Small assembly shops want to hand over repetitive bench work, such as picking, placing, screwing and testing, without fencing off the bench. They need a table-mounted six-axis collaborative robot arm that one or two people can carry, and that works beside an operator for two shifts a day. It works indoors, dry, at 10 to 40 °C, in ordinary workshop dust. It must reach between closely set fixtures, and nothing outside may snag sleeves or parts. On loss of power it must hold its pose, and one person must be able to free it by hand. A gripper must keep its hold in a stop.

The arm plugs into an existing control box with separately switched 48 V outputs, a CAN bus and a two-channel stop. Existing tables have four M8 threads and two 5 mm pins on one 132 mm circle, the pins opposite each other and 45° from the threads.

The maker is a mid-sized machine builder with turning, milling, assembly and test. Its suppliers cover sheet metal, mouldings, forgings, printing, castings, extrusions, electronics and drive components.

| Item | Target or limit |
|---|---|
| Volume | 500 a year |
| Factory cost | at most 6,500 euros |
| Payload, gripper included | 3 kg at the tool face |
| Shoulder axis to wrist axis, stretched | 600 mm |
| Speed, every joint | 180°/s |
| Swing of the base; turn of the tool | at least 300°; at least 360° |
| Repeatability | ±0.05 mm |
| Mass | at most 15 kg |
| Diameter of any joint housing | at most 110 mm |
| Lasting motor power | 220 W at 48 V |
| Tool face | ISO 9409-1-50-4-M6 |
| Tool supply | 24 V, 0.5 A, two inputs, two outputs |
| Safety | ISO 10218-1, ISO/TS 15066 |

**Design reasoning**

**1. What the stretched arm asks of each joint**

I split the 600 mm into two links of 300 mm. The tool face lies 73 mm beyond the wrist axis and 61 mm below it, so the payload can stand √(73² + 61²) = 95 mm further out, at 695 mm.

- J2, shoulder: 3 × 9.81 × 0.695 = 20 N m for the payload. The links add about 31 N m by estimate, which makes about 51 N m.
- J3, elbow: about 23 N m.
- J4 and J5, wrist: about 4 N m each.
- J1 turns about a vertical axis, so its motor has only acceleration to carry. J6 has little more than that.

**2. A hollow strain wave drive in every joint**

Planetary gears are cheaper, but 3 arcminutes of backlash at 695 mm is 0.6 mm, against a target of ±0.05 mm. Belts from motors in the base would lighten the arm, but they would have to cross several turning joints. I put a motor, a 100:1 strain wave gear, a brake and the electronics on each axis. With the flexspline held, the ratio is 101.

| Joints | Gear | Gear torque at 2000 rpm / mean limit | Motor | Rated / peak output |
|---|---|---|---|---|
| J1, J2 | size 20 | 52 / 64 N m | 1 N m | 62 / 100 N m |
| J3 | size 17 | 31 / 51 N m | 0.5 N m | 30 / 55 N m |
| J4 to J6 | size 14 | 10 / 14 N m | 0.25 N m | 8 / 25 N m |

At J2 the motor gives 1 × 101 × 0.65 = 66 N m without end. Size 17 would sit at its mean limit there. Size 25 is about 110 mm across before any housing goes round it, so it breaks the diameter limit. Size 20 goes into a 100 mm barrel. The 49 N m between J2's load and its peak accelerate the arm.

The brakes act on the rotor. At J2, 1 N m × 101 = 101 N m holds 51; J3 has 50 N m against 23, and the wrist joints 25 against 4.

**3. Links beside each other**

A fork at the elbow would load the joint evenly, but it needs a second cheek and bearing and makes the arm wider. I hang the upper arm on one side of the shoulder and elbow, and the wrist on one side of the forearm. The gear's crossed roller bearing alone carries each next link.

The price is torsion. About 9 kg hangs 90 mm beside the upper arm's middle: 9 × 9.81 × 0.09 = 8 N m. A wrist turned outward adds its 4 N m, which makes 12. An open channel is soft in torsion, so a 4 mm deck closes both arms to boxes. A window at each end lets out the core and lets in the screws and wires.

**4. Five castings and a turned foot**

Column, upper arm, elbow, forearm and wrist are A356-T6, sand cast on cores with 4 mm walls. Milling them from billet would waste most of the metal and could not close the boxes. Pressure die casting needs dear tools for 500 a year and does not suit these sand cores. Cast corners have coves, and the drive seats carry about 2 mm of stock for boring.

Nominal stress is low. The peak 100 N m on the 99 mm column gives 100,000 / 27,300 = 3.7 MPa in the plain tube. Fatigue at the windows and cut-outs has yet to be worked out. Stiffness and castability set the wall.

The foot is round, so it is turned from 6061-T6. It takes the table's M8 screws in four 9 mm holes, and the pins in a hole and a slot.

**5. Keeping a fast rotor true**

At 180°/s the rotor turns at 30 × 101 = 3030 rpm.

- Its steel shaft runs in two 6804 bearings. A threaded ring clamps the rear one, which takes the gear's thrust; the front one slides under a wave spring.
- A nut clamps the wave generator with 2 kN. Two faces at about 9.8 mm radius and a friction of 0.12 hold 4.7 N m, against a motor peak of 100 / (101 × 0.65) = 1.5 N m. A flat backs them up.
- Each drive has two magnetic rings, one on the rotor and one on a tube that comes back from the output. One step of the 18-bit output ring is 2π × 695 / 262,144 = 0.017 mm at the tool.
- A shim sets the rotor's ring and a sliding collar sets the output's, both to a 0.4 mm reading gap.

All three sizes share ball bearings, encoder hub, nut, lock ring and shaft seal, for the cost target.

**6. Wires that twist instead of bend**

An outside hose would snag, so the wires run down the output tubes. Ties on both sides of a joint keep the twist off the plugs. J4 and J5 have the shortest straight length from tie to output face, 94 mm, and J4 turns further, 175° each way: at most 175 / 0.094 = 1860°/m. Jacketed robot cables bear only a few hundred, so the loose wires' life must be tested; J4 may need a longer free length. No wire crosses J6; the tool's socket is on the wrist.

Four 48 V lines feed motors, logic, gate drivers and brakes. A stop opens all but logic, so the brakes close while the encoders and gripper stay alive. With logic on, the brake line frees a chosen joint for moving by hand, without motor power. The return carries 5.9 A to J1, so it is AWG18 as far as J2.

**7. Closing the shell**

Five caps and two long covers are moulded in PC-ABS with 2.2 mm walls. Thermoforming would not give the screw wells and feet. The caps press foam gaskets, and the long covers lie on milled rims. A 0.8 mm felt ring fills each 0.6 mm running gap.

**Making**

- Sand cast, milled, bored, drilled, painted: the five links.
- Turned and drilled: foot (also milled and painted), tool flange, drive cases, bearing plates, output flanges, encoder hubs, lock rings.
- Turned: output tubes, rotor shafts (also milled and ground), nuts, lead bushes.
- Moulded: caps, covers, the soft elbow plug.
- Cut from sheet: cable bridges (then bent), gaskets, felt rings.
- Placed and reflowed: drive boards and tool board.
- Bought: gears, frameless motors, brakes, encoder rings, bearings, seals, connectors, screws, and the battery pack, built to order.

**Assembly and service**

1. Build and run in all six drives on the bench.
2. Screw J1 into the column and bolt the foot to its output from below.
3. Fit J2, then the upper arm, through its deck window.
4. Screw J4 into the forearm. Bolt the elbow to it through eight 6 mm holes in the elbow's back, and plug these.
5. Fit J3 to the elbow and hang this group on the upper arm.
6. Build the wrist with J5, J6, tool flange and tool board, and bolt it on.
7. Join and tie the wires as each joint closes; those on the J1 board and through J4 go on at the bench. Test earth and insulation, fit the covers, calibrate.

The boards of J2 to J6 lie behind caps. J1's does not: its drive comes out only with the arm off the table.

**Check against the brief**

- Volume: casting, turning and moulding suit 500 a year.
- Cost: not costed; suppliers' prices and assembly times must be summed against the 6,500 euros before release. Shared drive pieces, sand castings and the absence of joint torque sensors serve it.
- Payload: torque met at the tool face, 51 N m against 62 rated at J2; gear life to be tested. The gear's 52 N m holds at 2000 rpm, but full speed is 3030 rpm, so long work at full stretch and speed shortens its life. A load centred further out needs a lower limit.
- Reach: met, 600 mm. Between fixtures it is not shown: the wrist is 84 mm across at J6, and the buyer has yet to give the gaps.
- Speed: 180°/s by design, but only with nobody in reach; to be tested under load.
- Swing and turn: met, 350° and 720°, or 360° once the tool's wires run through J6.
- Nothing to snag: met for the arm's own wires; missed with a wired gripper, whose lead runs outside from the wrist and needs slack for J6 to turn. The tool's wires must run through J6's hollow shaft to a socket on the tool flange, which is 9 mm thick with a 6.2 mm recess and must grow to take it; J6 then turns only the 360° asked, and the twist has to be tested.
- Repeatability: to be tested. I estimate 0.8 mm of sag under payload at full stretch, which calibration must handle.
- Mass: met by estimate, 12.5 kg; to be weighed.
- Housing diameter: met, 100 mm at most.
- Motor power: 4.6 A × 48 V = 220 W lasting. Lifting the stretched arm at 180°/s takes 51 × π / 0.65 = 246 W at J2 alone, before motor losses, so the controller must slow such moves to keep the mean within 220 W; to be tested on real cycles. Logic, gate drivers and brakes draw more on their own lines.
- Control box: open. The arm needs four 48 V lines (4.6, 0.6, 0.1 and 0.6 A) and a brake-release button; whether the box has them must be asked of the buyer.
- Table: met on the 132 mm circle; the pin holes are 4 mm deep, so the pins' height has to be confirmed.
- Tool face: met, four M6 on 50 mm, 63 mm boss, 31.5 mm recess.
- Tool supply: met, 0.6 A with two inputs and two outputs; it stays on in a stop, so the gripper keeps its hold. In a full power failure it goes dead, so the gripper must then hold by itself.
- Holding the pose: brake torque is enough; to be tested.
- Freeing by hand: met by design, to be tested. In a stop the control box does it, but in a full power failure its logic and brake lines are dead. A battery pack with a release button for each joint therefore comes with every arm. It plugs into the base socket in the control box's place, feeds these two lines and tells the chosen joint's board over CAN to open its brake. Logic and one brake draw (0.6 + 0.1) × 48 = 34 W, so its 20 Wh last half an hour. Whether one person can hold the arm as J2 comes free has to be tested.
- Two shifts, dust and temperature: to be tested, once gear life on real cycles and motor heat at 40 °C are worked out. I claim no IP class.
- Safety standards: missed until the arm can hold a safe speed by itself. Contact is sensed from motor current and encoder difference, which is coarser than torque sensors. At 180°/s J2 alone moves the stretched tool at π × 0.695 = 2.2 m/s, too fast to hit anyone, and other joints can add to it. The arm cannot see people, so it must hold a safety-rated lower speed, set by measured contact forces, unless a safety scanner at the bench finds nobody in reach; this costs cycle time. Each drive board needs a second controller for it, which checks the other encoder ring and can cut the current to motor and brake by itself. Its circuit, its place on the board and the speed have still to be worked out. There are no mechanical stops, so the controller must limit every axis. With 120° each way J5 would swing an end of the wrist over the forearm's edge and leave a finger less than 15 mm, and the user's limits alone are not enough to keep it out of there. Its range is therefore fixed at 90° each way. The J6 housing then lies along the forearm, √(49² + 66²) − 42 − 13 = 27 mm from its rounded edge, where a finger needs 25; some wrist poses are lost. Both controllers of J5 must hold this range. Close round J5 the wrist passes the forearm's end at 15 mm or less in any pose, which no range cures, so the contact forces must be measured there too.

The model that follows shows the arm without its battery pack, and has neither the second controllers, with their lower speed, nor the new tool socket yet. No arm may be released until the battery pack, the lower speed and the J5 range are in place and tested. The new tool socket holds up only arms with a wired gripper.

design.py (build123d, millimetres) builds the pieces and their assembly, and ends with product, the parts list, where each made piece names the folder of its shop programs. Its other words: bodies: what moves as one, the first standing still; joins: how the copies of a body hold; joints: a tree, each at 0 in the pose drawn; couples: gears, screws, belts and cables; order: each copy with the way it comes from, and how far; show: about six seconds of the product at work; stands: false if it is held, hung or bolted down; mounted: what a wall, door or bench holds; yearly: how many are made in a year; spec: the ratings, loads, sizes and flows of such a product; drives: what moves each axis; tools: tool points with their payload; unit: two parts of one bought reducer or screw; harnesses: wires and cables with their ends, holds and runs, cut to length; tolerances: datums, sizes and fits that matter, by piece. Part 1 of 3:

FILE: design.py
"""Six-axis collaborative robot arm: 3 kg payload, 600 mm from shoulder to wrist, six hollow strain wave drives."""
import functools
import math
from collections import defaultdict
from types import SimpleNamespace as Sizes

from build123d import *


# ---------------------------------------------------------------- axes and pose
J2_Z = 235  # table to shoulder axis
UPPER = 300  # J2 to J3
FORE = 300  # J3 to J5
WRIST_OFFSET = 73  # J5 to J6
TOOL_DROP = 61  # J5 to the tool face
FOOT_TURN, LEAN, DIP = -22, 21.5, 22.5  # foot about J1, upper arm back from upright, forearm below level
J1_SEAM, SIDE_SEAM, J4_SEAM, J5_SEAM, J6_SEAM = 62, 58, 71, 44, 38.5  # where each drive's housing ends
GAP = 0.6  # running gap between two links
FELT_T, FELT_WIDE = 0.8, 1.8  # the dust seal in that gap

# ---------------------------------------------------------------- links
WALL = 4  # cast walls
STOCK, WEB_STOCK = 2, 1.6  # left on cast faces that are machined
COVE = 2.5  # in cast corners
LEAD_IN = 0.5
FOOT_D, FOOT_T, FOOT_BLEND, FOOT_PCD, FOOT_HOLE = 148, 20, 10, 132, 9
FOOT_ROOM, FOOT_TIE_R = 84, 37.5  # hollow, and the tie mount in it
FOOT_PIN, FOOT_PIN_DEEP, FOOT_SLOT = 5.02, 4, 7  # hole and slot 5 F8, for ISO 8734 pins 5 m6
SOCKET_Z, SOCKET_SEAT, SOCKET_THREAD, SOCKET_LONG = 31, 48, 16, 7  # base socket on the rear of the foot
SOCKET_BAY = 46  # cut through blend and flange round it, for a socket wrench, the plug's coupling nut and the fingers
COLUMN_R, SHOULDER_R, ELBOW_R, SMALL_R, WRIST_R = 49.5, 50, 43.5, 38, 42
SHOULDER_BLEND, ELBOW_BLEND, UPPER_BLEND, FORE_BLEND, ROOT_BLEND, WRIST_BLEND, NECK_BLEND = 7, 17, 16, 9, 3, 27, 6
UPPER_RIM, UPPER_DEPTH, UPPER_CORNER = 107, 31, 22
FORE_RIM, FORE_DEPTH, FORE_CORNER, FORE_ROOT, ROOT_R = 69, 18, 13, 114, 37
WAIST, CROWN = 0.6, 2  # a beam is so much narrower than its hubs, and so much higher along its middle
NECK_WIDE, NECK_HIGH, NECK_CORNER, BARREL_DRAFT = 72, 75, 30, 0.9
WRIST_EDGE = 2  # the wrist's rounded lower edge
# Under its cover each arm is closed to a box by a cast deck, with a window at each end for the core, the screws and the wires
UPPER_DECK, UPPER_WINDOWS, FORE_WINDOWS = 104, ((0, 76), (UPPER, 66)), ((FORE_ROOT + 6, 40), (FORE, 54))  # the deck's top; station and diameter
UPPER_TIES, FORE_TIES = (80, 224), (180, 235)  # stations of the tie mounts
EARTH_X, EARTH_Z, EARTH_BOSS, LUG_T = 16, 134, 10, 0.8  # the upper arm's earth lug
TIE_BRIDGE, TIE_HIGH = 7, 7.3  # from a tie mount's screw to the bundle
ROOT_WAY, ROOT_WAY_Z = 52, 103  # from the J4 barrel into the forearm
VENT, VENT_Z = 2.5, -7  # small hole in the front of the wrist
ACCESS, PLUG_WIDE, PLUG_T, PEG, PEG_LONG = 6, 9, 1.2, 6.2, 4  # holes in the elbow's back for the J4 output screws, and their plug
TOOL_SOCKET_Z, TOOL_SOCKET_SEAT, TOOL_SOCKET_FACE, TOOL_SOCKET_THREAD, TOOL_SOCKET_LONG = 18, 40.4, 17, 10, 6  # on the far side of the wrist

# ---------------------------------------------------------------- covers
COVER_WALL, COVER_DRAFT = 2.2, 1
SEAM_GAP, GASKET_T, GASKET_INSET, GASKET_WIDE, GASKET_SLIT = 1, 1.5, 0.7, 1.8, 0.2  # each cap presses a foam gasket onto its housing's rim
WELL, WELL_WALL, WELL_FLOOR, WELL_INSET = 5.3, 1.1, 5, 5.5  # sunk M2.5 screws
SPOT, CAP_FOOT, PAD_WIDE, PAD_DEEP = 6.35, 5.8, 9, 11  # a cap's feet stand in spot faces on cast pads
SEAM_CORNER = 5
SLIT = 1.6  # the two deep caps' wells open to the side, down to the height "slit"
PILLAR, PILLAR_STUD, PILLAR_TAP, PILLAR_AF = 20, 6, 7, 5  # under the tool board and the deep forearm root cap
# A cap's heights count from its drive's mouth. Its face rises toward the branch, and its seam steps down away from it.
SHOULDER_CAP = Sizes(r=SHOULDER_R, top=123, tilt=11, edge=10, taper=1, lean=0, pad=10, post=0, slit=0, screws=(0, 111, -111), seam=[(-53, 83), (-36, 83), (-30, 103), (53, 122)])
ELBOW_CAP = Sizes(r=ELBOW_R, top=114.5, tilt=11, edge=8, taper=1, lean=0, pad=9.5, post=0, slit=0, screws=(0, 111, -111), seam=[(-47, 88), (-34.5, 88), (-30, 100), (47, 115)])
ROOT_CAP = Sizes(r=SMALL_R, top=84, tilt=7, edge=12, taper=1.5, lean=0, pad=10.7, post=PILLAR, slit=52, screws=(180, 78, -78), seam=[(-41, 23), (16, 23), (27, 53), (39, 63), (44, 140)])
PITCH_CAP = Sizes(r=SMALL_R, top=98, tilt=7, edge=9, taper=1, lean=0, pad=8.4, post=0, slit=0, screws=(0, 111, -111), seam=[(-42, 62), (-29, 62), (-23, 76), (42, 91)])
WRIST_CAP = Sizes(r=WRIST_R, top=105, tilt=7, edge=11, taper=2, lean=1.2, pad=10, post=0, slit=90, screws=(0, 111, -111), seam=[(-45, 44), (-31, 44), (-25, 74), (46, 99)])
UPPER_COVER = Sizes(r0=SHOULDER_R - 0.4, r1=ELBOW_R - 0.4, length=UPPER, high=12, bevel=24, drop=5,
                    screws=[(0, -44), (0, 337.5), (42.8, 75), (-42.8, 75), (39.4, 230), (-39.4, 230)])
FORE_COVER = Sizes(r0=ROOT_R - 0.2, r1=ROOT_R - 0.2, length=FORE - FORE_ROOT, high=14, bevel=20, drop=6,  # fits either way round
                   screws=[(x, (FORE - FORE_ROOT) / 2 + end * y) for end in (-1, 1) for x, y in ((0, 124.5), (31.7, 46.5), (-31.7, 46.5))])
COVER_EDGE = 5

# ---------------------------------------------------------------- drives
# A drive's z runs from the face between gear and case toward its board.
BEARING_BORE, BEARING_OD, BEARING_WIDE, BEARING_RACE = 20, 32, 7, 23.8  # 6804, sealed on both sides
# The rear bearing takes the wave generator's thrust, 100 N either way, without end float. The front one slides under its spring.
# A lock ring (3 N m, 600 N) clamps its outer ring on the plate's lip. Its inner ring is pressed to the shaft's shoulder (250 N at the least), with a snap ring behind it.
FIT, GLUE_GAP, DOWEL, DOWEL_LONG, DOWEL_SEAT = 0.01, 0.05, 3, 10, 2.98  # a pilot is drawn in the middle of its h6 band
BEARING_SEAT, LIP, LIP_BORE = BEARING_OD + FIT, 1, 28.5
CLIP_T, CLIP_WIDE, CLIP_GAP, GROOVE_WIDE, SHAFT_GROOVE = 1.2, 1.75, 3, 1.3, 19.2  # snap ring SW 20
LOCK_THREAD, LOCK_RELIEF, RELIEF_WIDE, LOCK_BORE, LOCK_T, LOCK_NOSE, LOCK_PIN, LOCK_PCD = 33, 33.2, 0.9, 24.5, 2.8, 0.3, 2.2, 28.5
# A nut (5 N m, 2 kN) clamps the wave generator on the shaft's shoulder: its two faces carry 4.7 N m without slip, and the largest motor gives 1.5. A flat backs them up.
NUT_THREAD, NUT_RELIEF, NUT_AF, NUT_T, THREAD_LEAD = 17, 16.1, 7 / 8 * IN, 2.5, 0.3
SPRING_OD, SPRING_ID, SPRING_T, SPRING_HIGH = 31.6, 26.4, 0.4, 1.6
SHAFT_BORE, SHAFT_END, HUB_SEAT, HUB_FLAT, FLAT_PLAY, SHAFT_SHOULDER = 13, 16, 18, 8.1, 0.03, 23
TUBE_OD, TUBE_WALL, TUBE_END, TUBE_PRESS, TUBE_PROUD = 7 / 16 * IN, 1.5, 10, 0.03, 1
TUBE_BEARING_OD, TUBE_BEARING_WIDE, TUBE_BEARING_RACE = 15, 4, 12.4  # 6700
LEAD_HOLE, BUSH_BORE, BUSH_FLANGE, BUSH_FLANGE_T = 6, 4.5, 7, 0.6
SEAL_OD, SEAL_WIDE, SEAL_BOSS, SEAL_BOSS_HIGH = 22, 3, 27, 4.8
PILOT, OUTPUT_T, OUTPUT_PILOT, PLATE_T, SEAT_LAND, CASE_WALL = 2, 4, 2.5, 11, 11, 6
FRONT_BEARING = LIP - PILOT + SPRING_HIGH
CAM_START, CAM_WIDE = 8, 7  # wave generator, from the gear's output face
BRAKE_HIGH, BRAKE_HUB = 12, (1, 8)  # this and the encoders' heights count from the bearing plate
BOARD_PILLAR, BOARD_PILLAR_AF = 23, 4  # slim: at any clocking a corner stays 0.7 off the rotor's ring
BOARD_T, BOARD_BORE, READER_HIGH, READER_GAP = 1.6, 15, 1, 0.4
# Both rings are set within 0.04 to a gauge that lies on the pillars: the rotor's by a shim under its hub, the output's by sliding its collar.
SHIM_OD, SHIM_T, SHIM_RANGE = 22, 0.5, 0.4  # it takes up plate, shaft and hub (0.05 each), pillar (0.1) and bonded ring (0.07)
RING_FACE = BOARD_PILLAR - READER_HIGH - READER_GAP
FAST_RING, FAST_RING_BORE, FAST_RING_T, SLOW_RING, SLOW_RING_T, SLOW_COLLAR = 44, 30, 2.5, 29, 1.5, 14
HUB_OD, HUB_SCREW, HUB_SCREW_TURNS, TUBE_BEARING, COLLAR_SCREW = 23, 13.1, (90, 180), 15.2, 23.3
BRIDGE_PILLAR, BRIDGE_T, BRIDGE_WIDE, TONGUE_R, TONGUE_WIDE, TONGUE_LONG, TONGUE_FOOT = 12, 1.21, 6.5, 2.6, 4, 9.5, (7, 2)
PILLAR_TURN, PLATE_TURN, BRAKE_TURN, BRIDGE_TURN, MOTOR_LEAD_TURN, BRAKE_LEAD_TURN = 30, 90, 0, 330, 55, 308
MOTOR_NOTCH, BRAKE_NOTCH, TOOL_BOARD_FLAT = (7, 4.8), (4, 2.4), 17  # wide and deep: the leads lie in them, inside the housing's pilot bore


def drive(**given):
    """A drive's catalogue sizes, and the stations along its axis that follow from them."""
    s = Sizes(**given)
    s.case = s.motor + 8
    s.stack_z = CASE_WALL + 1 + s.head
    s.winding_end = s.stack_z + s.stack + s.head
    s.plate_z = s.winding_end + 1
    s.case_end = s.plate_z + PILOT
    s.groove_z = s.plate_z + LIP + BEARING_WIDE
    s.brake_z = s.plate_z + PLATE_T
    s.board_z = s.brake_z + BOARD_PILLAR
    s.output_z = -s.length - OUTPUT_T
    s.seal_z = -s.length + SEAL_BOSS_HIGH - SEAL_WIDE
    s.way = s.out_pcd - 10  # for the cables, through the middle of the output's seat
    s.lead_r = s.motor / 2 - 4
    return s


# gear_nm: the gear's torque at 2000 rpm, and its limit for the mean torque. A drive gives motor_nm x 101 x 0.65 without end, and is rated under that and under the limit.
SIZE_20 = drive(name=20, gear=90, ring=70, length=29, outer=20.5, pitch=50.8, hat=66, ring_bore=53, pcd=84, bolts=12, bolt=30, out_pcd=62, out_bolts=16, out_bolt=16, flange=4, web=6,
                motor=70, stack=14, head=5, air=51, rotor=40, rim=2, brake=52, board=66, pillar_pcd=59, board_name="large",
                rated=62, peak=100, gear_nm=(52, 64), motor_nm=1, brake_nm=1, amps=7.7, grams=(420, 300, 90, 125, 118, 92, 150, 20))
SIZE_17 = drive(name=17, gear=80, ring=60, length=26.5, outer=19, pitch=43.2, hat=56, ring_bore=46, pcd=74, bolts=12, bolt=30, out_pcd=54, out_bolts=16, out_bolt=16, flange=5, web=6,
                motor=60, stack=10, head=4.5, air=43, rotor=33, rim=1.8, brake=48, board=66, pillar_pcd=59, board_name="large",
                rated=30, peak=55, gear_nm=(31, 51), motor_nm=0.5, brake_nm=0.5, amps=4.7, grams=(310, 200, 60, 68, 70, 54, 120, 16))
SIZE_14 = drive(name=14, gear=70, ring=50, length=23.5, outer=16.5, pitch=35.6, hat=46, ring_bore=38, pcd=64, bolts=8, bolt=25, out_pcd=44, out_bolts=8, out_bolt=12, flange=4, web=4,
                motor=50, stack=8, head=4, air=35, rotor=26, rim=1.6, brake=42, board=56, pillar_pcd=50, board_name="small",
                rated=8, peak=25, gear_nm=(10, 14), motor_nm=0.25, brake_nm=0.25, amps=1.8, grams=(240, 130, 40, 40, 43, 33, 70, 12))

# The mouth of each drive's housing in its link: z points inward, x toward the link's branch. seat: depth of the case's seat.
J1 = Sizes(name="J1", size=SIZE_20, seat=15, mouth=Plane((0, 0, J1_SEAM - J2_Z), (1, 0, 0), (0, 0, 1)))
J2 = Sizes(name="J2", size=SIZE_20, seat=15, mouth=Plane((0, SIDE_SEAM, 0), (0, 0, -1), (0, -1, 0)))
J3 = Sizes(name="J3", size=SIZE_17, seat=15, mouth=Plane((0, SIDE_SEAM, 0), (0, 0, 1), (0, -1, 0)))
J4 = Sizes(name="J4", size=SIZE_14, seat=5, mouth=Plane((0, 0, J4_SEAM), (0, -1, 0), (0, 0, 1)))
J5 = Sizes(name="J5", size=SIZE_14, seat=15, mouth=Plane((0, -J5_SEAM, 0), (-1, 0, 0), (0, 1, 0)))
J6 = Sizes(name="J6", size=SIZE_14, seat=18, mouth=Plane((-WRIST_OFFSET, 0, -J6_SEAM), (1, 0, 0), (0, 0, 1)))
JOINTS = (J1, J2, J3, J4, J5, J6)

# Each link's place in the product.
FOOT_AT = Rot(0, 0, FOOT_TURN)
COLUMN_AT = Pos(0, 0, J2_Z)
UPPER_AT = COLUMN_AT * Rot(0, LEAN, 0)
ELBOW_AT = UPPER_AT * Pos(0, 0, UPPER) * Rot(0, -LEAN - 90 - DIP, 0)
WRIST_AT = Pos((ELBOW_AT * Pos(0, 0, FORE)).position)
LINK_AT = {"foot": FOOT_AT, "column": COLUMN_AT, "upper arm": UPPER_AT, "elbow": ELBOW_AT, "forearm": ELBOW_AT, "wrist": WRIST_AT, "flange": WRIST_AT}

# The link that houses each drive, the link on its output, and the same mouth as that link sees it.
for j, housing, driven, facing in ((J1, "column", "foot", Plane.XY.offset(J1_SEAM)), (J2, "column", "upper arm", J2.mouth),
                                   (J3, "elbow", "upper arm", Plane((0, SIDE_SEAM, UPPER), (0, 0, 1), (0, -1, 0))),
                                   (J4, "forearm", "elbow", J4.mouth), (J5, "wrist", "forearm", Plane((0, -J5_SEAM, FORE), (0, 0, 1), (0, 1, 0))),
                                   (J6, "wrist", "flange", J6.mouth)):
    j.housing, j.driven, j.facing = housing, driven, facing
    j.origin = j.seat - j.size.flange
    j.output = j.origin + j.size.output_z
    j.web = j.output - j.size.web
    j.bore_end = j.origin + j.size.case_end if j is J4 else j.seat + SEAT_LAND + 1  # at J4 the cap's pads lie beside the case, and are bored with the pilot
    j.at = LINK_AT[housing] * j.mouth.location * Pos(0, 0, j.origin)
    j.out_at = LINK_AT[driven] * facing.location * Pos(0, 0, j.origin)

# ---------------------------------------------------------------- tool flange, ISO 9409-1-50-4-M6
TOOL_RING, TOOL_BOSS, TOOL_BOSS_HIGH = 79, 63, 6.5
TOOL_RECESS, TOOL_RECESS_DEEP, TOOL_PCD, TOOL_PIN, TOOL_THREAD, TOOL_PILOT = 31.5, 6.2, 50, 6, 8, 4
TOOL_FACE = J6_SEAM - TOOL_DROP - J6.origin

PITCHES = {2: 0.4, 2.5: 0.45, 3: 0.5, 6: 1, 10: 0.75, 16: 1.5, 17: 0.5, 33: 0.5}
TAP_DRILLS = {2: 1.6, 2.5: 2.05, 3: 2.5, 6: 5, 10: 9.3, 16: 14.5}
UP = (Align.CENTER, Align.CENTER, Align.MIN)
DOWN = (Align.CENTER, Align.CENTER, Align.MAX)


# ================================================================ shared features
def polar(r, turn):
    return r * math.cos(math.radians(turn)), r * math.sin(math.radians(turn))


def circle_of(pcd, count, start=0):
    return [polar(pcd / 2, start + 360 * k / count) for k in range(count)]


def holes(frame, z, way, points, d, depth, kind="drill", through=False):
    """A pattern of holes that start at z of a frame and run along it (way 1) or against it (-1). kind: drill, flat, ream or tap."""
    return Sizes(at=[frame.from_local_coords((x, y, z)) for x, y in points], along=frame.z_dir * way, d=d, depth=depth, kind=kind, through=through,
                 drill={"tap": TAP_DRILLS.get(d), "ream": round(d - 0.2, 1)}.get(kind, d),
                 runout=0 if through else {"tap": 2 * PITCHES.get(d, 0), "ream": 0.8}.get(kind, 0))


def drilled(patterns):
    """What the drills, taps and reamers take out."""
    cuts = []
    for h in patterns:
        with BuildPart() as hole:
            Cylinder(h.d / 2, h.depth, align=UP)
            if h.runout:
                Cylinder(h.drill / 2, h.depth + h.runout, align=UP)
        cuts += [Plane(at, z_dir=h.along).location * hole.solid() for at in h.at]
    return cuts


def turned(profile, frame=Plane.XY):
    """A ring or disc from its half section, given as (diameter, z)."""
    with BuildPart() as piece:
        with BuildSketch(Plane.XZ):
            with BuildLine():
                Polyline([(d / 2, z) for d, z in profile], close=True)
            make_face()
        revolve(axis=Axis.Z)
    return frame.location * piece.solid()


def ring(bore, outside, z0, z1, frame=Plane.XY):
    return turned([(bore, z0), (outside, z0), (outside, z1), (bore, z1)], frame)


def broken(profile):
    """A half section with its chamfers: a third number at a corner is the chamfer's leg."""
    out = []
    for k, (d, z, *leg) in enumerate(profile):
        for d1, z1, *_ in (profile[k - 1], profile[(k + 1) % len(profile)]) if leg else ():
            share = leg[0] / math.hypot((d1 - d) / 2, z1 - z)
            out.append((d + (d1 - d) * share, z + (z1 - z) * share))
        out += [] if leg else [(d, z)]
    return out


def barrel(r, start, end, seam=None):
    start, end = Vector(start), Vector(end)
    return Solid.make_cylinder(r, (end - start).length, Plane(start, x_dir=seam, z_dir=end - start))


def blend(a, b, radius):
    """Two bodies as one, with a fillet all along the line where they meet."""
    with BuildPart() as both:
        add([a, b])
        fillet([e for e in both.edges() if all(s.shell().distance_to(e @ 0.4) < 1e-3 for s in (a, b))], radius)
    return both.solid()


def beam(stations, y, depth, corner):
    """A crowned bar along z through stations (z, half width). The half on one side of y becomes the link."""
    with BuildPart() as bar:
        for z, half in stations:
            with BuildSketch(Plane((0, y, z))) as section:
                with BuildLine():
                    for side in (1, -1):
                        ThreePointArc((half, side * (depth - CROWN)), (0, side * depth), (-half, side * (depth - CROWN)))
                        Line((side * half, CROWN - depth), (side * half, depth - CROWN))
                make_face()
                fillet(section.vertices(), corner)
        loft(ruled=True)
    return bar.solid()


def case_dowel(s):
    return [polar(s.pcd / 2, 180 / s.bolts)]


def output_dowel(s):
    return [polar(s.out_pcd / 2, 180 / s.out_bolts)]


def seat_cut(j):
    """The counterbore, seat and H7 pilot that take a drive's case."""
    s = j.size
    return turned(broken([(0, -1), (s.gear + 3.6, -1), (s.gear + 0.6, LEAD_IN), (s.gear + 0.6, j.seat), (s.case, j.seat, LEAD_IN),
                          (s.case, j.bore_end), (0, j.bore_end)]), j.mouth)


def seat_core(j):
    """The cored hole through that seat."""
    s = j.size
    return turned(broken([(0, -30), (s.gear - 2 * STOCK, -30), (s.gear - 2 * STOCK, j.seat - STOCK, COVE), (s.case - 2 * STOCK, j.seat - STOCK),
                          (s.case - 2 * STOCK, j.seat + SEAT_LAND + 1), (0, j.seat + SEAT_LAND + 1)]), j.mouth)


def seat_metal(j, r):
    """The ledge that carries the seat, coved into a wall of radius r."""
    land, wall = j.seat + SEAT_LAND, 2 * (r - WALL) + 1
    return turned([(0, -60), (2 * r, -60), (2 * r, land + COVE), (wall, land + COVE), (wall - 2 * COVE, land), (0, land)], j.mouth)


def seat_holes(j):
    s = j.size
    return [holes(j.mouth, j.seat, 1, circle_of(s.pcd, s.bolts), 3, 7, "tap"), holes(j.mouth, j.seat, 1, case_dowel(s), DOWEL + 0.2, 4)]


def output_cut(j):
    """The room for the gear and the H7 pilot for its output flange, in the link that it turns."""
    s, floor = j.size, j.output + OUTPUT_PILOT
    return turned(broken([(0, 0), (s.gear + 1.4, 0), (s.gear + 1.4, floor), (s.ring, floor, LEAD_IN), (s.ring, j.output), (s.way, j.output), (s.way, j.web),
                          (s.out_pcd + 8, j.web), (s.out_pcd + 8, j.web - STOCK), (0, j.web - STOCK)]), j.facing)


def output_core(j):
    s, floor = j.size, j.output + OUTPUT_PILOT + WEB_STOCK
    return turned(broken([(0, 30), (s.gear - STOCK, 30), (s.gear - STOCK, floor, COVE), (s.way - 2 * STOCK, floor), (s.way - 2 * STOCK, j.web - 3), (0, j.web - 3)]), j.facing)


def output_metal(j, r):
    return ring(0, 2 * r, j.web - WEB_STOCK, 60, j.facing)


def output_holes(j):
    s = j.size
    return [holes(j.facing, j.output, -1, circle_of(s.out_pcd, s.out_bolts), 3.4, s.web, through=True),
            holes(j.facing, j.output, -1, output_dowel(s), DOWEL + 0.2, s.web, through=True)]


# ================================================================ caps
def over_seam(cap, reach=0, gap=0):
    """All that lies more than a gap above a cap's seam; reach widens it on every side."""
    (x0, z0), (x1, z1) = cap.seam[0], cap.seam[-1]
    line = [(x0 - reach, z0), *cap.seam[1:], *([(x1 + reach, z1)] if reach else [])]
    with BuildPart() as region:
        with BuildSketch(Plane.XZ) as side:
            Polygon(*line, (x1 + reach, 200), (x0 - reach, 200), align=None)
            fillet([v for v in side.vertices() if x0 < v.X < x1], SEAM_CORNER)
            if gap:
                offset(amount=-gap)
        extrude(amount=cap.r + 12 + reach, both=True)
    return region.solid()


def cap_feet(cap):
    """Turn, place and height of each of a cap's three feet: a little under the seam beside it."""
    feet = []
    for turn in cap.screws:
        x, y = polar(cap.r - WELL_INSET, turn)
        low = x - SPOT / 2
        z = next(z0 + (z1 - z0) * (low - x0) / (x1 - x0) for (x0, z0), (x1, z1) in zip(cap.seam, cap.seam[1:]) if x0 <= low < x1)
        feet.append((turn, x, y, round(z - 0.8, 1)))
    return feet


def cap_seats(cap):
    return [(x, y, z + cap.post) for _, x, y, z in cap_feet(cap)]


def cap_pads(cap, mouth):
    """Cast pads inside the housing, for the cap's screws."""
    with BuildPart() as pads:
        for turn, _, _, z in cap_feet(cap):
            with BuildSketch(Plane.XY.offset(z - PAD_DEEP).rotated((0, 0, turn))):
                with Locations((cap.r - cap.pad + 10, 0)):
                    RectangleRounded(20, PAD_WIDE, 3)
            extrude(amount=PAD_DEEP + 12)
    return [mouth.location * pad for pad in pads.solids()]


def cap_holes(cap, mouth):
    return [h for _, x, y, z in cap_feet(cap) for h in (holes(mouth, z + 4, -1, [(x, y)], SPOT, 4, "flat"), holes(mouth, z, -1, [(x, y)], 2.5, PILLAR_TAP if cap.post else 6, "tap"))]


def cap_dome(cap, wall=0):
    """The cap's outer body, or with wall the room in it."""
    low, slope = cap.seam[0][1], math.tan(math.radians(cap.taper))
    with BuildPart() as dome:
        with Locations(Location((0, 0, low), (0, cap.lean, 0)) * Location((0, 0, -6 - wall), (0, 0, 45))):
            Cone(cap.r - wall + (6 + wall) * slope, cap.r - wall - (94 - wall) * slope, 100, align=UP)
        split(bisect_by=Plane(Location((0, 0, cap.top - wall), (0, -cap.tilt, 0))), keep=Keep.BOTTOM)
        fillet(dome.faces().sort_by(Axis.Z)[-1].edges(), cap.edge - wall)
    return dome.solid()


def screw_boss(at, turn, high):
    """A boss round a screw's well that runs out into the side wall."""
    half = WELL / 2 + WELL_WALL
    with BuildPart() as boss:
        with BuildSketch():
            with Locations((6, 0)):
                SlotCenterToCenter(12, 2 * half)
        extrude(amount=high, taper=-0.6)
    return Location(at, (0, 0, turn)) * boss.solid()


def screw_well(at):
    return turned([(0, 0), (3.2, 0), (3.3, WELL_FLOOR), (WELL, WELL_FLOOR), (WELL + 1.5, WELL_FLOOR + 70), (0, WELL_FLOOR + 70)], Plane(at))


def cap_wells(cap):
    """The screws' wells, each with its slit if its floor lies low enough."""
    wells, high = [], cap.top + 10 - cap.slit
    half = SLIT / 2 + high * math.tan(math.radians(COVER_DRAFT))
    for turn, (x, y, z) in zip(cap.screws, cap_seats(cap)):
        with BuildPart() as well:
            add(screw_well((x, y, z)))
            if cap.slit > z + WELL_FLOOR:
                with BuildSketch(Plane((x, y, cap.slit), (*polar(1, turn + 90), 0), (*polar(1, turn), 0))):
                    Polygon((-SLIT / 2, 0), (SLIT / 2, 0), (half, high), (-half, high), align=None)
                extrude(amount=WELL_INSET + 1)
        wells.append(well.solid())
    return wells


def cap_room(cap):
    with BuildPart() as room:
        add(cap_dome(cap, COVER_WALL))
        add([screw_boss((x, y, z + (cap.post or -1)), turn, 50) for turn, x, y, z in cap_feet(cap)], mode=Mode.SUBTRACT)
    return room.solid()


def cap_side(cap, reach=0):
    """The cap's side of the seam, less the gap, with its feet."""
    with BuildPart() as side:
        add(over_seam(cap, reach, SEAM_GAP))
        if not cap.post:
            with Locations(cap_seats(cap)):
                Cone(CAP_FOOT / 2, CAP_FOOT / 2 + 0.1, WELL_FLOOR - 0.5, align=UP)
    return side.solid()


def moulded_cap(cap):
    with BuildPart() as piece:
        add(cap_dome(cap))
        add(cap_room(cap), mode=Mode.SUBTRACT)
        add(cap_side(cap), mode=Mode.INTERSECT)
        add(cap_wells(cap), mode=Mode.SUBTRACT)
    return piece.part


def make_gasket(cap):
    """Cut flat from adhesive foam and laid along the seam until its ends butt; drawn at its free thickness."""
    outside = 2 * (cap.r - GASKET_INSET)
    seat = over_seam(cap).shell() & ring(outside - 2 * GASKET_WIDE, outside, 0, cap.top + 10)
    with BuildPart() as gasket:
        thicken(seat.faces(), amount=-GASKET_T)
        Box(outside, GASKET_SLIT, 2 * cap.top, align=(Align.MIN, Align.CENTER, Align.MIN), mode=Mode.SUBTRACT)
    return gasket.part


def make_felt_ring(s):
    """Stuck to a housing's mouth, it wipes the link that turns there; drawn at its free thickness."""
    return ring(s.gear + 2, s.gear + 2 + 2 * FELT_WIDE, 0, FELT_T)


def make_shoulder_cap():
    return moulded_cap(SHOULDER_CAP)


def make_elbow_cap():
    return moulded_cap(ELBOW_CAP)


def make_forearm_root_cap():
    return moulded_cap(ROOT_CAP)


def make_wrist_side_cap():
    return moulded_cap(PITCH_CAP)


def make_wrist_cap():
    return moulded_cap(WRIST_CAP)


# ================================================================ long covers
def cover_outline(cover, inset):
    r0, r1 = cover.r0 - inset, cover.r1 - inset
    sin = (r0 - r1) / cover.length
    cos = math.sqrt(1 - sin * sin)
    with BuildSketch(mode=Mode.PRIVATE) as outline:
        with BuildLine():
            ThreePointArc((-r0 * cos, r0 * sin), (0, -r0), (r0 * cos, r0 * sin))
            ThreePointArc((r1 * cos, cover.length + r1 * sin), (0, cover.length + r1), (-r1 * cos, cover.length + r1 * sin))
            for side in (1, -1):
                Line((side * r0 * cos, r0 * sin), (side * r1 * cos, cover.length + r1 * sin))
        make_face()
    return outline.sketch


def cover_dome(cover, wall=0):
    """The cover's outer body, or with wall the room in it: a flat strip between bevels, on a low drafted wall."""
    high = cover.high - wall
    with BuildPart() as dome:
        extrude(cover_outline(cover, wall), amount=high, dir=(0, 0, 1), taper=2 * COVER_DRAFT)
        top = dome.faces().sort_by(Axis.Z)[-1]
        share = 1 - 0.85 * wall / cover.bevel
        chamfer(top.edges(), cover.bevel * share, cover.drop * share, reference=top)
        eaves = high - cover.drop * share
        fillet(dome.edges().filter_by_position(Axis.Z, eaves - 0.2, eaves + 0.2), COVER_EDGE - wall)
    return dome.solid()


def outward(cover, x, y):
    """The turn from a cover's screw to the nearest wall."""
    return (0 if x > 0 else 180) if x else (90 if y > 0 else 270)


def cover_room(cover):
    with BuildPart() as room:
        add(cover_dome(cover, COVER_WALL))
        add([screw_boss((x, y, -1), outward(cover, x, y), 20) for x, y in cover.screws], mode=Mode.SUBTRACT)
    return room.solid()


def moulded_cover(cover):
    with BuildPart() as piece:
        add(cover_dome(cover))
        add([cover_room(cover), *(screw_well((x, y, 0)) for x, y in cover.screws)], mode=Mode.SUBTRACT)
    return piece.part


def cover_pads(cover, rim, deep):
    """Cast pads inside the link, for the cover's screws."""
    with BuildPart() as pads:
        with BuildSketch(Plane.XY.offset(-deep)):
            with Locations([Location((x, y, 0), (0, 0, outward(cover, x, y))) * Pos(3, 0) for x, y in cover.screws]):
                RectangleRounded(14, PAD_WIDE, 4)
        extrude(amount=deep + 3 * STOCK)
    return [rim.location * pad for pad in pads.solids()]


def make_upper_arm_cover():
    return moulded_cover(UPPER_COVER)


def make_forearm_cover():
    return moulded_cover(FORE_COVER)


UPPER_RIM_AT = Plane((0, UPPER_RIM, 0), (-1, 0, 0), (0, 1, 0))
UPPER_DECK_AT = UPPER_RIM_AT.offset(UPPER_DECK - UPPER_RIM)
FORE_RIM_AT = Plane((0, -FORE_RIM, FORE_ROOT), (1, 0, 0), (0, -1, 0))
SOCKET_AT = Plane((0, SOCKET_SEAT, SOCKET_Z), (1, 0, 0), (0, 1, 0))
TOOL_SOCKET_AT = Plane((-WRIST_OFFSET, TOOL_SOCKET_SEAT, TOOL_SOCKET_Z), (1, 0, 0), (0, 1, 0))
FOOT_TIE_AT = Plane((TIE_BRIDGE / 2, -FOOT_TIE_R, J1_SEAM + J1.web), (0, -1, 0), (0, 0, -1))


# ================================================================ foot
def foot_profile():
    s, top, seat, web = J1.size, J1_SEAM - GAP, J1_SEAM + J1.output, J1_SEAM + J1.web
    return broken([(FOOT_ROOM, 0, 1), (FOOT_D, 0, 0.8), (FOOT_D, FOOT_T, 0.8), (2 * COLUMN_R, FOOT_T), (2 * COLUMN_R, top, 0.3), (s.gear + 1.4, top, LEAD_IN),
                   (s.gear + 1.4, seat + OUTPUT_PILOT), (s.ring, seat + OUTPUT_PILOT, LEAD_IN), (s.ring, seat), (s.way, seat, LEAD_IN), (s.way, web, 1), (FOOT_ROOM, web)])


def foot_holes():
    return [*output_holes(J1), holes(Plane.XY, FOOT_T, -1, circle_of(FOOT_PCD, 4, 45), FOOT_HOLE, FOOT_T, through=True),
            holes(FOOT_TIE_AT, 0, -1, [(0, 0)], 2.5, 5.5, "tap"), holes(SOCKET_AT, 0, -1, [(0, 0)], SOCKET_THREAD, SOCKET_LONG + 2.5, "tap")]


def make_foot():
    with BuildPart() as foot:
        add(turned(foot_profile()))
        fillet([e for e in foot.edges().filter_by(GeomType.CIRCLE) if abs(e.radius - COLUMN_R) < 0.01 and abs(e.arc_center.Z - FOOT_T) < 0.01], FOOT_BLEND)
        with BuildSketch(SOCKET_AT):
            Circle(SOCKET_BAY / 2)
        extrude(amount=FOOT_D / 2, mode=Mode.SUBTRACT)
        add(drilled(foot_holes()), mode=Mode.SUBTRACT)
        with BuildSketch():
            with Locations((-FOOT_PCD / 2, 0)):
                SlotOverall(FOOT_SLOT, FOOT_PIN)
            with Locations((FOOT_PCD / 2, 0)):
                Circle(FOOT_PIN / 2)
        extrude(amount=FOOT_PIN_DEEP, mode=Mode.SUBTRACT)
        chamfer(foot.edges(Select.LAST).group_by(Axis.Z)[0], LEAD_IN)
    return foot.part


# ================================================================ cast links
# Each has a body (with wall: the same, smaller by that wall) and a room, which is the shape of its sand core.
@functools.cache
def column_body(wall=0):
    return blend(barrel(SHOULDER_R - wall, (0, -95, 0), (0, 90, 0), (0, 0, 1)), barrel(COLUMN_R - wall, (0, 0, 0), (0, 0, -200), (0, 1, 0)), SHOULDER_BLEND + wall)


def column_room():
    with BuildPart() as room:
        add(column_body(WALL))
        add([seat_metal(J1, COLUMN_R), seat_metal(J2, SHOULDER_R - 0.2), *cap_pads(SHOULDER_CAP, J2.mouth)], mode=Mode.SUBTRACT)
        add([seat_core(J1), seat_core(J2)])
    return room.part


def column_holes():
    return [*seat_holes(J1), *seat_holes(J2), *cap_holes(SHOULDER_CAP, J2.mouth)]


def make_column():
    with BuildPart() as column:
        add(column_body())
        split(bisect_by=J1.mouth)
        split(bisect_by=J2.mouth)
        add(J2.mouth.location * over_seam(SHOULDER_CAP), mode=Mode.SUBTRACT)
        add(column_room(), mode=Mode.SUBTRACT)
        add([seat_cut(J1), seat_cut(J2)], mode=Mode.SUBTRACT)
        add(drilled(column_holes()), mode=Mode.SUBTRACT)
    return column.part


@functools.cache
def upper_arm_body(wall=0):
    body = beam(((0, SHOULDER_R - WAIST - wall), (UPPER, ELBOW_R - WAIST - wall)), UPPER_RIM, UPPER_DEPTH - wall, UPPER_CORNER - wall)
    for r, z, away in ((SHOULDER_R, 0, -1), (ELBOW_R, UPPER, 1)):
        body = blend(body, barrel(r - wall, (0, 25, z), (0, 190, z), (0, 0, away)), UPPER_BLEND + wall)
    return body


def deck(rim, cover, top, windows):
    """The plate that closes an arm's open side, coved into its walls; top counts from the rim. A deck that lies in the rim takes the rim's stock."""
    flat = cover_outline(cover, WALL + COVE - 0.5)
    with BuildPart() as plate:
        with BuildSketch(Plane.XY.offset(top - WALL - COVE)):
            Rectangle(3 * SHOULDER_R, 3 * UPPER)
            for z, d in windows:
                with Locations((0, z - rim.origin.Z)):
                    Circle(d / 2, mode=Mode.SUBTRACT)
        extrude(amount=WALL + 2 * COVE)
        for z, side in [(top - WALL, -1)] + [(top, 1)] * (top < 0):
            extrude(Pos(0, 0, z) * flat, amount=COVE, dir=(0, 0, side), taper=-45, mode=Mode.SUBTRACT)
    return rim.location * plate.solid()


def upper_arm_room():
    with BuildPart() as room:
        add(upper_arm_body(WALL))
        add([output_metal(J2, SHOULDER_R - 0.2), output_metal(J3, ELBOW_R + 1), *cover_pads(UPPER_COVER, UPPER_RIM_AT, UPPER_DEPTH)], mode=Mode.SUBTRACT)
        add(deck(UPPER_RIM_AT, UPPER_COVER, UPPER_DECK - UPPER_RIM, UPPER_WINDOWS), mode=Mode.SUBTRACT)
        add(barrel(EARTH_BOSS / 2, (EARTH_X, UPPER_DECK, EARTH_Z), (EARTH_X, UPPER_RIM + 3 * STOCK, EARTH_Z)), mode=Mode.SUBTRACT)
        add([output_core(J2), output_core(J3)])
    return room.part


def upper_arm_holes():
    lug = [(-EARTH_X, EARTH_Z)]
    return [*output_holes(J2), *output_holes(J3), holes(UPPER_RIM_AT, 0, -1, UPPER_COVER.screws, 2.5, 6, "tap"), holes(UPPER_DECK_AT, 0, -1, [(0, z) for z in UPPER_TIES], 2.5, WALL, "tap", through=True),
            holes(UPPER_RIM_AT, STOCK, -1, lug, EARTH_BOSS + 2, STOCK, "flat"), holes(UPPER_RIM_AT, 0, -1, lug, 3, UPPER_RIM - UPPER_DECK + WALL, "tap", through=True)]


def make_upper_arm():
    with BuildPart() as arm:
        add(upper_arm_body())
        split(bisect_by=UPPER_RIM_AT, keep=Keep.BOTTOM)
        split(bisect_by=J2.facing.offset(-GAP), keep=Keep.BOTTOM)
        add(upper_arm_room(), mode=Mode.SUBTRACT)
        add([output_cut(J2), output_cut(J3)], mode=Mode.SUBTRACT)
        add(drilled(upper_arm_holes()), mode=Mode.SUBTRACT)
    return arm.part


@functools.cache
def elbow_body(wall=0):
    return blend(barrel(ELBOW_R - wall, (0, -90, 0), (0, 90, 0), (0, 0, -1)), barrel(SMALL_R - wall, (0, 0, 0), (0, 0, 100), (0, 1, 0)), ELBOW_BLEND + wall)


def elbow_room():
    with BuildPart() as room:
        add(barrel(ELBOW_R - WALL, (0, -90, 0), (0, SIDE_SEAM, 0), (0, 0, -1)))
        add(barrel(J4.size.out_pcd / 2 + 6, (0, 0, 0), (0, 0, J4_SEAM + J4.web), (0, 1, 0)))
        add([seat_metal(J3, ELBOW_R), output_metal(J4, J4.size.out_pcd / 2 + 7), *cap_pads(ELBOW_CAP, J3.mouth)], mode=Mode.SUBTRACT)
        add([seat_core(J3), output_core(J4)])
    return room.part


def elbow_holes():
    return [*seat_holes(J3), *output_holes(J4), *cap_holes(ELBOW_CAP, J3.mouth)]


def access_holes():
    """In line with the J4 output screws, which go in through them on a straight driver."""
    return [holes(Plane.XY, -ELBOW_R, 1, circle_of(J4.size.out_pcd, J4.size.out_bolts), ACCESS, 14, "flat")]


def make_elbow():
    with BuildPart() as elbow:
        add(elbow_body())
        split(bisect_by=J3.mouth)
        split(bisect_by=J4.facing.offset(-GAP), keep=Keep.BOTTOM)
        add(J3.mouth.location * over_seam(ELBOW_CAP), mode=Mode.SUBTRACT)
        add(elbow_room(), mode=Mode.SUBTRACT)
        add([seat_cut(J3), output_cut(J4)], mode=Mode.SUBTRACT)
        add(drilled(elbow_holes() + access_holes()), mode=Mode.SUBTRACT)
    return elbow.part


def elbow_skin(over=0):
    return barrel(ELBOW_R + over, (0, -90, 0), (0, 90, 0), (0, 0, 1))


def make_elbow_plug():
    """A soft band on the elbow's back, with a peg in each access hole."""
    s = J4.size
    with BuildPart() as plug:
        add(ring(s.out_pcd - PLUG_WIDE, s.out_pcd + PLUG_WIDE, -2 * ELBOW_R, 0))
        add(elbow_skin(), mode=Mode.SUBTRACT)
        with Locations([(x, y, -math.sqrt(ELBOW_R ** 2 - x ** 2)) for x, y in circle_of(s.out_pcd, s.out_bolts)]):
            add(turned(broken([(0, -PEG), (PEG, -PEG), (PEG, PEG_LONG, LEAD_IN), (0, PEG_LONG)])))
        add(elbow_skin(PLUG_T), mode=Mode.INTERSECT)
    return plug.part


@functools.cache
def forearm_body(wall=0):
    plate = beam(((FORE_ROOT, ROOT_R - WAIST - wall), (FORE, SMALL_R - WAIST - wall)), -FORE_RIM, FORE_DEPTH - wall, FORE_CORNER - wall)
    plate = blend(plate, barrel(SMALL_R - wall, (0, -20, FORE), (0, -120, FORE), (0, 0, 1)), FORE_BLEND + wall)
    root = blend(barrel(SMALL_R - wall, (0, 0, 40), (0, 0, 180), (0, 1, 0)), barrel(ROOT_R - wall, (0, 0, FORE_ROOT), (0, -120, FORE_ROOT), (0, 0, -1)), ROOT_BLEND + wall)
    return blend(plate, root, FORE_BLEND + wall)


def forearm_room():
    with BuildPart() as room:
        add(forearm_body(WALL))
        add(J4.mouth.location * Pos(WALL, 0, -WALL / 2) * over_seam(ROOT_CAP), mode=Mode.SUBTRACT)
        add(barrel(SMALL_R - WALL + 0.3, (0, 0, J4_SEAM), (0, 0, 170), (0, 1, 0)))
        add(barrel(ROOT_WAY / 2, (0, 0, ROOT_WAY_Z), (0, -SMALL_R - 2, ROOT_WAY_Z), (0, 0, -1)).split(J4.mouth.offset(J4.seat + SEAT_LAND + COVE + 1)))
        add([seat_metal(J4, SMALL_R), output_metal(J5, SMALL_R + 1.5), *cap_pads(ROOT_CAP, J4.mouth), *cover_pads(FORE_COVER, FORE_RIM_AT, FORE_DEPTH)], mode=Mode.SUBTRACT)
        add(deck(FORE_RIM_AT, FORE_COVER, 0, FORE_WINDOWS), mode=Mode.SUBTRACT)
        add([seat_core(J4), output_core(J5)])
    return room.part


def forearm_holes():
    return [*seat_holes(J4), *output_holes(J5), holes(FORE_RIM_AT, 0, -1, FORE_COVER.screws, 2.5, 6, "tap"),
            holes(FORE_RIM_AT, 0, -1, [(0, z - FORE_ROOT) for z in FORE_TIES], 2.5, WALL, "tap", through=True)]


def make_forearm():
    with BuildPart() as arm:
        add(forearm_body())
        split(bisect_by=FORE_RIM_AT, keep=Keep.BOTTOM)
        split(bisect_by=J4.mouth)
        add([ring(0, 4 * SMALL_R, -GAP, 40, J5.facing), J4.mouth.location * over_seam(ROOT_CAP)], mode=Mode.SUBTRACT)
        add(forearm_room(), mode=Mode.SUBTRACT)
        add([seat_cut(J4), output_cut(J5)], mode=Mode.SUBTRACT)
        add(drilled(forearm_holes() + cap_holes(ROOT_CAP, J4.mouth)), mode=Mode.SUBTRACT)
    return arm.part


@functools.cache
def wrist_body(wall=0):
    with BuildPart() as neck:
        with BuildSketch(Plane.YZ):
            RectangleRounded(NECK_WIDE - 2 * wall, NECK_HIGH - 2 * wall, NECK_CORNER - wall)
        extrude(amount=-WRIST_OFFSET)
    with BuildPart() as pitch:  # the J5 barrel, with draft both ways from its middle
        with BuildSketch() as half:
            r, end = SMALL_R + BARREL_DRAFT - wall, 2 * J5_SEAM
            Polygon((0, -end), (r - 2 * BARREL_DRAFT, -end), (r, 0), (r - 2 * BARREL_DRAFT, end), (0, end), align=None)
            fillet(half.vertices().sort_by(Axis.X)[-1], 100)
        revolve(axis=Axis.Y)
    roll = barrel(WRIST_R - wall, (-WRIST_OFFSET, 0, -80), (-WRIST_OFFSET, 0, 90), (-1, 0, 0))
    return blend(blend(roll, neck.solid(), WRIST_BLEND + wall), pitch.solid(), NECK_BLEND + wall)


def wrist_room():
    with BuildPart() as room:
        add(wrist_body(WALL))
        split(bisect_by=J6.mouth.offset(WALL))
        add([seat_metal(J5, SMALL_R + 0.5), seat_metal(J6, WRIST_R - 0.2), *cap_pads(PITCH_CAP, J5.mouth), *cap_pads(WRIST_CAP, J6.mouth)], mode=Mode.SUBTRACT)
        add(turned(broken([(0, 0), (TOOL_SOCKET_FACE + 2, 0), (TOOL_SOCKET_FACE + 2, 0.5 - TOOL_SOCKET_LONG, 2), (0, 0.5 - TOOL_SOCKET_LONG)]), TOOL_SOCKET_AT), mode=Mode.SUBTRACT)
        add([seat_core(J5), seat_core(J6)])
    return room.part


def wrist_holes():
    return [*seat_holes(J5), *seat_holes(J6), *cap_holes(PITCH_CAP, J5.mouth), *cap_holes(WRIST_CAP, J6.mouth)]


def tool_socket_holes():
    return [holes(TOOL_SOCKET_AT, STOCK, -1, [(0, 0)], TOOL_SOCKET_FACE, STOCK, "flat"), holes(TOOL_SOCKET_AT, 0, -1, [(0, 0)], TOOL_SOCKET_THREAD, TOOL_SOCKET_LONG, "tap", through=True)]


def vent_holes():
    return [holes(Plane.YZ, -WRIST_OFFSET - WRIST_R, 1, [(0, VENT_Z)], VENT, WALL + COVE, through=True)]


def make_wrist():
    with BuildPart() as wrist:
        add(wrist_body())
        split(bisect_by=J5.mouth)
        split(bisect_by=J6.mouth)
        fillet(wrist.faces().filter_by(Axis.Z).sort_by_distance(J6.mouth.origin)[0].edges(), WRIST_EDGE)
        add([J5.mouth.location * over_seam(PITCH_CAP), J6.mouth.location * over_seam(WRIST_CAP)], mode=Mode.SUBTRACT)
        add(wrist_room(), mode=Mode.SUBTRACT)
        add([seat_cut(J5), seat_cut(J6)], mode=Mode.SUBTRACT)
        add(drilled(wrist_holes() + tool_socket_holes() + vent_holes()), mode=Mode.SUBTRACT)
    return wrist.part


# ================================================================ turned pieces of the drives
def drive_case_profile(s):
    step, lip = s.motor - 2 * s.rim + 1.4, SPRING_ID - 1
    return broken([(lip, -PILOT), (s.hat - FIT, -PILOT, 0.4), (s.hat - FIT, 0), (s.gear, 0, 0.3), (s.gear, s.flange, 0.3), (s.case - FIT, s.flange),
                   (s.case - FIT, s.case_end, 0.4), (s.motor + GLUE_GAP, s.case_end, 0.4), (s.motor + GLUE_GAP, s.stack_z), (step, s.stack_z), (step, CASE_WALL),
                   (BEARING_SEAT, CASE_WALL, 0.3), (BEARING_SEAT, LIP - PILOT), (lip, LIP - PILOT)])


def plate_screws(s):
    return circle_of(s.motor + 4, 3, PLATE_TURN)


def brake_screws(s):
    return circle_of(s.brake - 4.5, 3, BRAKE_TURN)


def pillars(s):
    return circle_of(s.pillar_pcd, 3, PILLAR_TURN)


def drive_case_holes(s):
    return [holes(Plane.XY, 0, 1, circle_of(s.pcd, s.bolts), 3.4, s.flange, through=True), holes(Plane.XY, 0, 1, case_dowel(s), DOWEL_SEAT, s.flange, "ream", through=True),
            holes(Plane.XY, s.case_end, -1, plate_screws(s), 2, 5, "tap")]


def turned_and_drilled(profile, patterns):
    with BuildPart() as piece:
        add(turned(profile))
        add(drilled(patterns), mode=Mode.SUBTRACT)
    return piece.part


def make_drive_case(s):
    return turned_and_drilled(drive_case_profile(s), drive_case_holes(s))


def lock_relief(s):
    """Where the relief of the lock ring's thread starts: beside the bearing, so that the ring bears on that alone."""
    return s.groove_z + LOCK_NOSE - RELIEF_WIDE

def bearing_plate_profile(s):
    pilot, relief = s.motor + GLUE_GAP - FIT, lock_relief(s)
    return broken([(LIP_BORE, s.plate_z), (pilot, s.plate_z, 0.3), (pilot, s.case_end), (s.case - 0.2, s.case_end, 0.2), (s.case - 0.2, s.brake_z, 0.3),
                   (LOCK_THREAD, s.brake_z), (LOCK_THREAD, relief), (BEARING_SEAT, relief, 0.3), (BEARING_SEAT, s.plate_z + LIP), (LIP_BORE, s.plate_z + LIP)])


def bearing_plate_holes(s):
    return [holes(Plane.XY, s.brake_z, -1, plate_screws(s), 2.3, PLATE_T - PILOT, through=True), holes(Plane.XY, s.brake_z, -1, brake_screws(s), 2, 5, "tap"),
            holes(Plane.XY, s.brake_z, -1, pillars(s), 2.5, PILLAR_TAP, "tap"), holes(Plane.XY, s.brake_z, -1, [polar(s.lead_r, MOTOR_LEAD_TURN)], LEAD_HOLE, PLATE_T, through=True)]


def make_bearing_plate(s):
    with BuildPart() as plate:
        add(turned_and_drilled(bearing_plate_profile(s), bearing_plate_holes(s)))
        add(ring(0, LOCK_RELIEF, lock_relief(s), lock_relief(s) + RELIEF_WIDE), mode=Mode.SUBTRACT)
    return plate.part


def lock_ring_profile():
    return broken([(LOCK_BORE, LOCK_NOSE), (LIP_BORE, LOCK_NOSE), (LIP_BORE + 2 * LOCK_NOSE, 0), (LOCK_THREAD, 0, THREAD_LEAD), (LOCK_THREAD, LOCK_T), (LOCK_BORE, LOCK_T)])


def lock_ring_holes():
    return [holes(Plane.XY, LOCK_T, -1, circle_of(LOCK_PCD, 2), LOCK_PIN, LOCK_T, through=True)]


def make_bearing_lock_ring():
    """Turned by a face pin spanner. Its nose bears on the rear bearing's outer ring only."""
    return turned_and_drilled(lock_ring_profile(), lock_ring_holes())


def shaft_flats(s):
    """From and to along the shaft: the wave generator and the brake's hub, each on a flat."""
    return [(-s.length + CAM_START, -s.length + CAM_START + CAM_WIDE), tuple(s.brake_z + z for z in BRAKE_HUB)]


def shaft_grooves(s):
    """Diameter and start of the thread's relief under the wave generator, and of the snap ring's groove behind the rear bearing."""
    return [(NUT_RELIEF, -s.length + CAM_START - THREAD_LEAD), (SHAFT_GROOVE, s.groove_z)]


def rotor_shaft_profile(s):
    (cam0, cam1), (hub0, hub1) = shaft_flats(s)
    nose, tail, hub, seat, magnets = s.seal_z + 0.5, s.brake_z + TUBE_BEARING - SHIM_RANGE - 0.2, HUB_SEAT - FIT, BEARING_BORE + FIT, s.rotor - GLUE_GAP
    land, relief = cam0 - NUT_T - THREAD_LEAD, cam0 - THREAD_LEAD + GROOVE_WIDE
    front, rear, collar, end = FRONT_BEARING + BEARING_WIDE, s.plate_z + LIP, s.stack_z - 2, s.stack_z + s.stack + 2
    return broken([(SHAFT_BORE, nose), (SHAFT_END, nose, 0.4), (SHAFT_END, land), (NUT_THREAD, land + LEAD_IN), (NUT_THREAD, relief - 0.2),
                   (hub, relief + 0.3), (hub, cam1), (seat - 0.2, cam1), (seat - 0.2, FRONT_BEARING - 0.5), (seat, FRONT_BEARING),
                   (seat, front), (SHAFT_SHOULDER, front), (SHAFT_SHOULDER, collar - 1), (s.rotor + 3, collar - 1), (s.rotor + 3, collar), (magnets, collar), (magnets, end, LEAD_IN),
                   (SHAFT_SHOULDER, end), (SHAFT_SHOULDER, rear), (seat, rear), (seat, hub0, 0.4), (hub, hub0), (hub, hub1, 0.3),
                   (SHAFT_END - FIT, hub1), (SHAFT_END - FIT, tail, 0.3), (SHAFT_BORE, tail)])


def make_rotor_shaft(s):
    (_, cam1), (hub0, hub1) = shaft_flats(s)
    with BuildPart() as shaft:
        add(turned(rotor_shaft_profile(s)))
        add([ring(d, SHAFT_SHOULDER, z, z + GROOVE_WIDE) for d, z in shaft_grooves(s)], mode=Mode.SUBTRACT)
        for z0, z1 in ((s.seal_z, cam1), (hub0, hub1)):
            with Locations((HUB_FLAT, 0, z0)):
                Box(2, HUB_SEAT, z1 - z0, align=(Align.MIN, Align.CENTER, Align.MIN), mode=Mode.SUBTRACT)
    return shaft.part


def make_wave_generator_nut():
    with BuildPart() as nut:
        with BuildSketch():
            RegularPolygon(NUT_AF / 2, 6, major_radius=False)
            Circle(NUT_THREAD / 2, mode=Mode.SUBTRACT)
        extrude(amount=-NUT_T)
    return nut.part


def encoder_hub_profile():
    start, face, floor, seat, pilot = BRAKE_HUB[1] + SHIM_T, RING_FACE - FAST_RING_T, TUBE_BEARING + TUBE_BEARING_WIDE, TUBE_BEARING_OD - FIT, FAST_RING_BORE - GLUE_GAP
    lip, top = TUBE_BEARING_OD - 1.4, floor + 0.5
    return broken([(SHAFT_END, start, 0.3), (HUB_OD, start, 0.3), (HUB_OD, face - 1.5), (FAST_RING, face - 1.5), (FAST_RING, face, 0.2), (pilot, face), (pilot, top, 0.2),
                   (lip, top), (lip, floor), (seat, floor), (seat, TUBE_BEARING, 0.3), (SHAFT_END, TUBE_BEARING)])


def radial(r, turn, z):
    """A set screw's place: its z points away from the axis."""
    return Plane((*polar(r, turn), z), (0, 0, 1), (*polar(1, turn), 0))


def encoder_hub_holes():
    return [holes(radial(HUB_OD / 2, turn, HUB_SCREW), 0, -1, [(0, 0)], 2, (HUB_OD - SHAFT_END) / 2 + 0.2, "tap", through=True) for turn in HUB_SCREW_TURNS]


def make_encoder_hub():
    """Screwed to the rotor shaft against the shim on its shoulder, it carries the rotor's encoder ring and the output tube's bearing."""
    return turned_and_drilled(encoder_hub_profile(), encoder_hub_holes())


def output_flange_profile(s):
    """Pilots for the link and for the gear's ring, and seats for the shaft seal and the tube."""
    face, top = -s.length, -s.length + SEAL_BOSS_HIGH
    return broken([(s.ring - FIT, s.output_z, 0.4), (s.ring - FIT, face), (s.ring_bore - FIT, face), (s.ring_bore - FIT, face + PILOT, LEAD_IN), (SEAL_BOSS, face + PILOT),
                   (SEAL_BOSS, top), (SEAL_OD, top, 0.3), (SEAL_OD, s.seal_z), (TUBE_END, s.seal_z, 0.2), (TUBE_END, s.output_z, 0.4)])


def output_flange_holes(s):
    return [holes(Plane.XY, -s.length, -1, circle_of(s.out_pcd, s.out_bolts), 3.4, OUTPUT_T, through=True), holes(Plane.XY, -s.length, -1, output_dowel(s), DOWEL_SEAT, OUTPUT_T, "ream", through=True)]


def make_output_flange(s):
    return turned_and_drilled(output_flange_profile(s), output_flange_holes(s))


def output_tube_profile(s):
    bore, start, neck, end = TUBE_OD - 2 * TUBE_WALL, s.output_z + 0.5, s.brake_z + TUBE_BEARING - 1, s.board_z + BOARD_T + TUBE_PROUD
    return broken([(bore, start, 0.4), (TUBE_END + TUBE_PRESS, start, 0.3), (TUBE_END + TUBE_PRESS, s.seal_z), (TUBE_OD, s.seal_z),
                   (TUBE_OD, neck), (TUBE_END - FIT, neck), (TUBE_END - FIT, end, 0.3), (bore, end, 0.4)])


def make_output_tube(s):
    """Pressed into the output flange up to its shoulder. It carries the output's encoder ring back to the board, and keeps the wires off the rotor."""
    return turned(output_tube_profile(s))


def bridge_bar(s):
    """The cable bridge's bar, over two of the three pillars."""
    x, y = polar(s.pillar_pcd / 2, 60)
    with BuildSketch(mode=Mode.PRIVATE) as bar:
        with Locations((x, 0)):
            SlotCenterToCenter(2 * y, BRIDGE_WIDE, rotation=90)
        with Locations((x, y), (x, -y)):
            Circle(2.9 / 2, mode=Mode.SUBTRACT)
    return bar.sketch


def make_cable_bridge(s):
    """Its tongue hangs beside the axis. The bus is tied to it, so that the joint's twist stays in the tube and off the plug."""
    bar, back = s.pillar_pcd / 4, TONGUE_R + BRIDGE_T
    with BuildPart() as bridge:
        extrude(bridge_bar(s), amount=BRIDGE_T)
        with BuildSketch(Plane.XZ) as tongue:
            Polygon((bar, 0), (bar, BRIDGE_T), (TONGUE_R, BRIDGE_T), (TONGUE_R, -TONGUE_LONG), (back, -TONGUE_LONG), (back, 0), align=None)
            for corner, radius in (((back, 0), BRIDGE_T), ((TONGUE_R, BRIDGE_T), 2 * BRIDGE_T)):
                fillet(tongue.vertices().sort_by_distance(corner)[0], radius)
        extrude(amount=TONGUE_WIDE / 2, both=True)
        with Locations((TONGUE_R + BRIDGE_T / 2, 0, -TONGUE_LONG)):
            Box(BRIDGE_T, *TONGUE_FOOT, align=UP)
    return bridge.part


def lead_bush_profile():
    body, top = LEAD_HOLE - 0.15, PLATE_T - 0.2
    return broken([(BUSH_BORE, top), (body, top, 0.2), (body, 0), (BUSH_FLANGE, 0), (BUSH_FLANGE, -BUSH_FLANGE_T), (BUSH_BORE, -BUSH_FLANGE_T)])


def make_lead_bush():
    """Lines the hole for the motor's leads. Its flange is captive between bearing plate and windings."""
    return turned(lead_bush_profile())
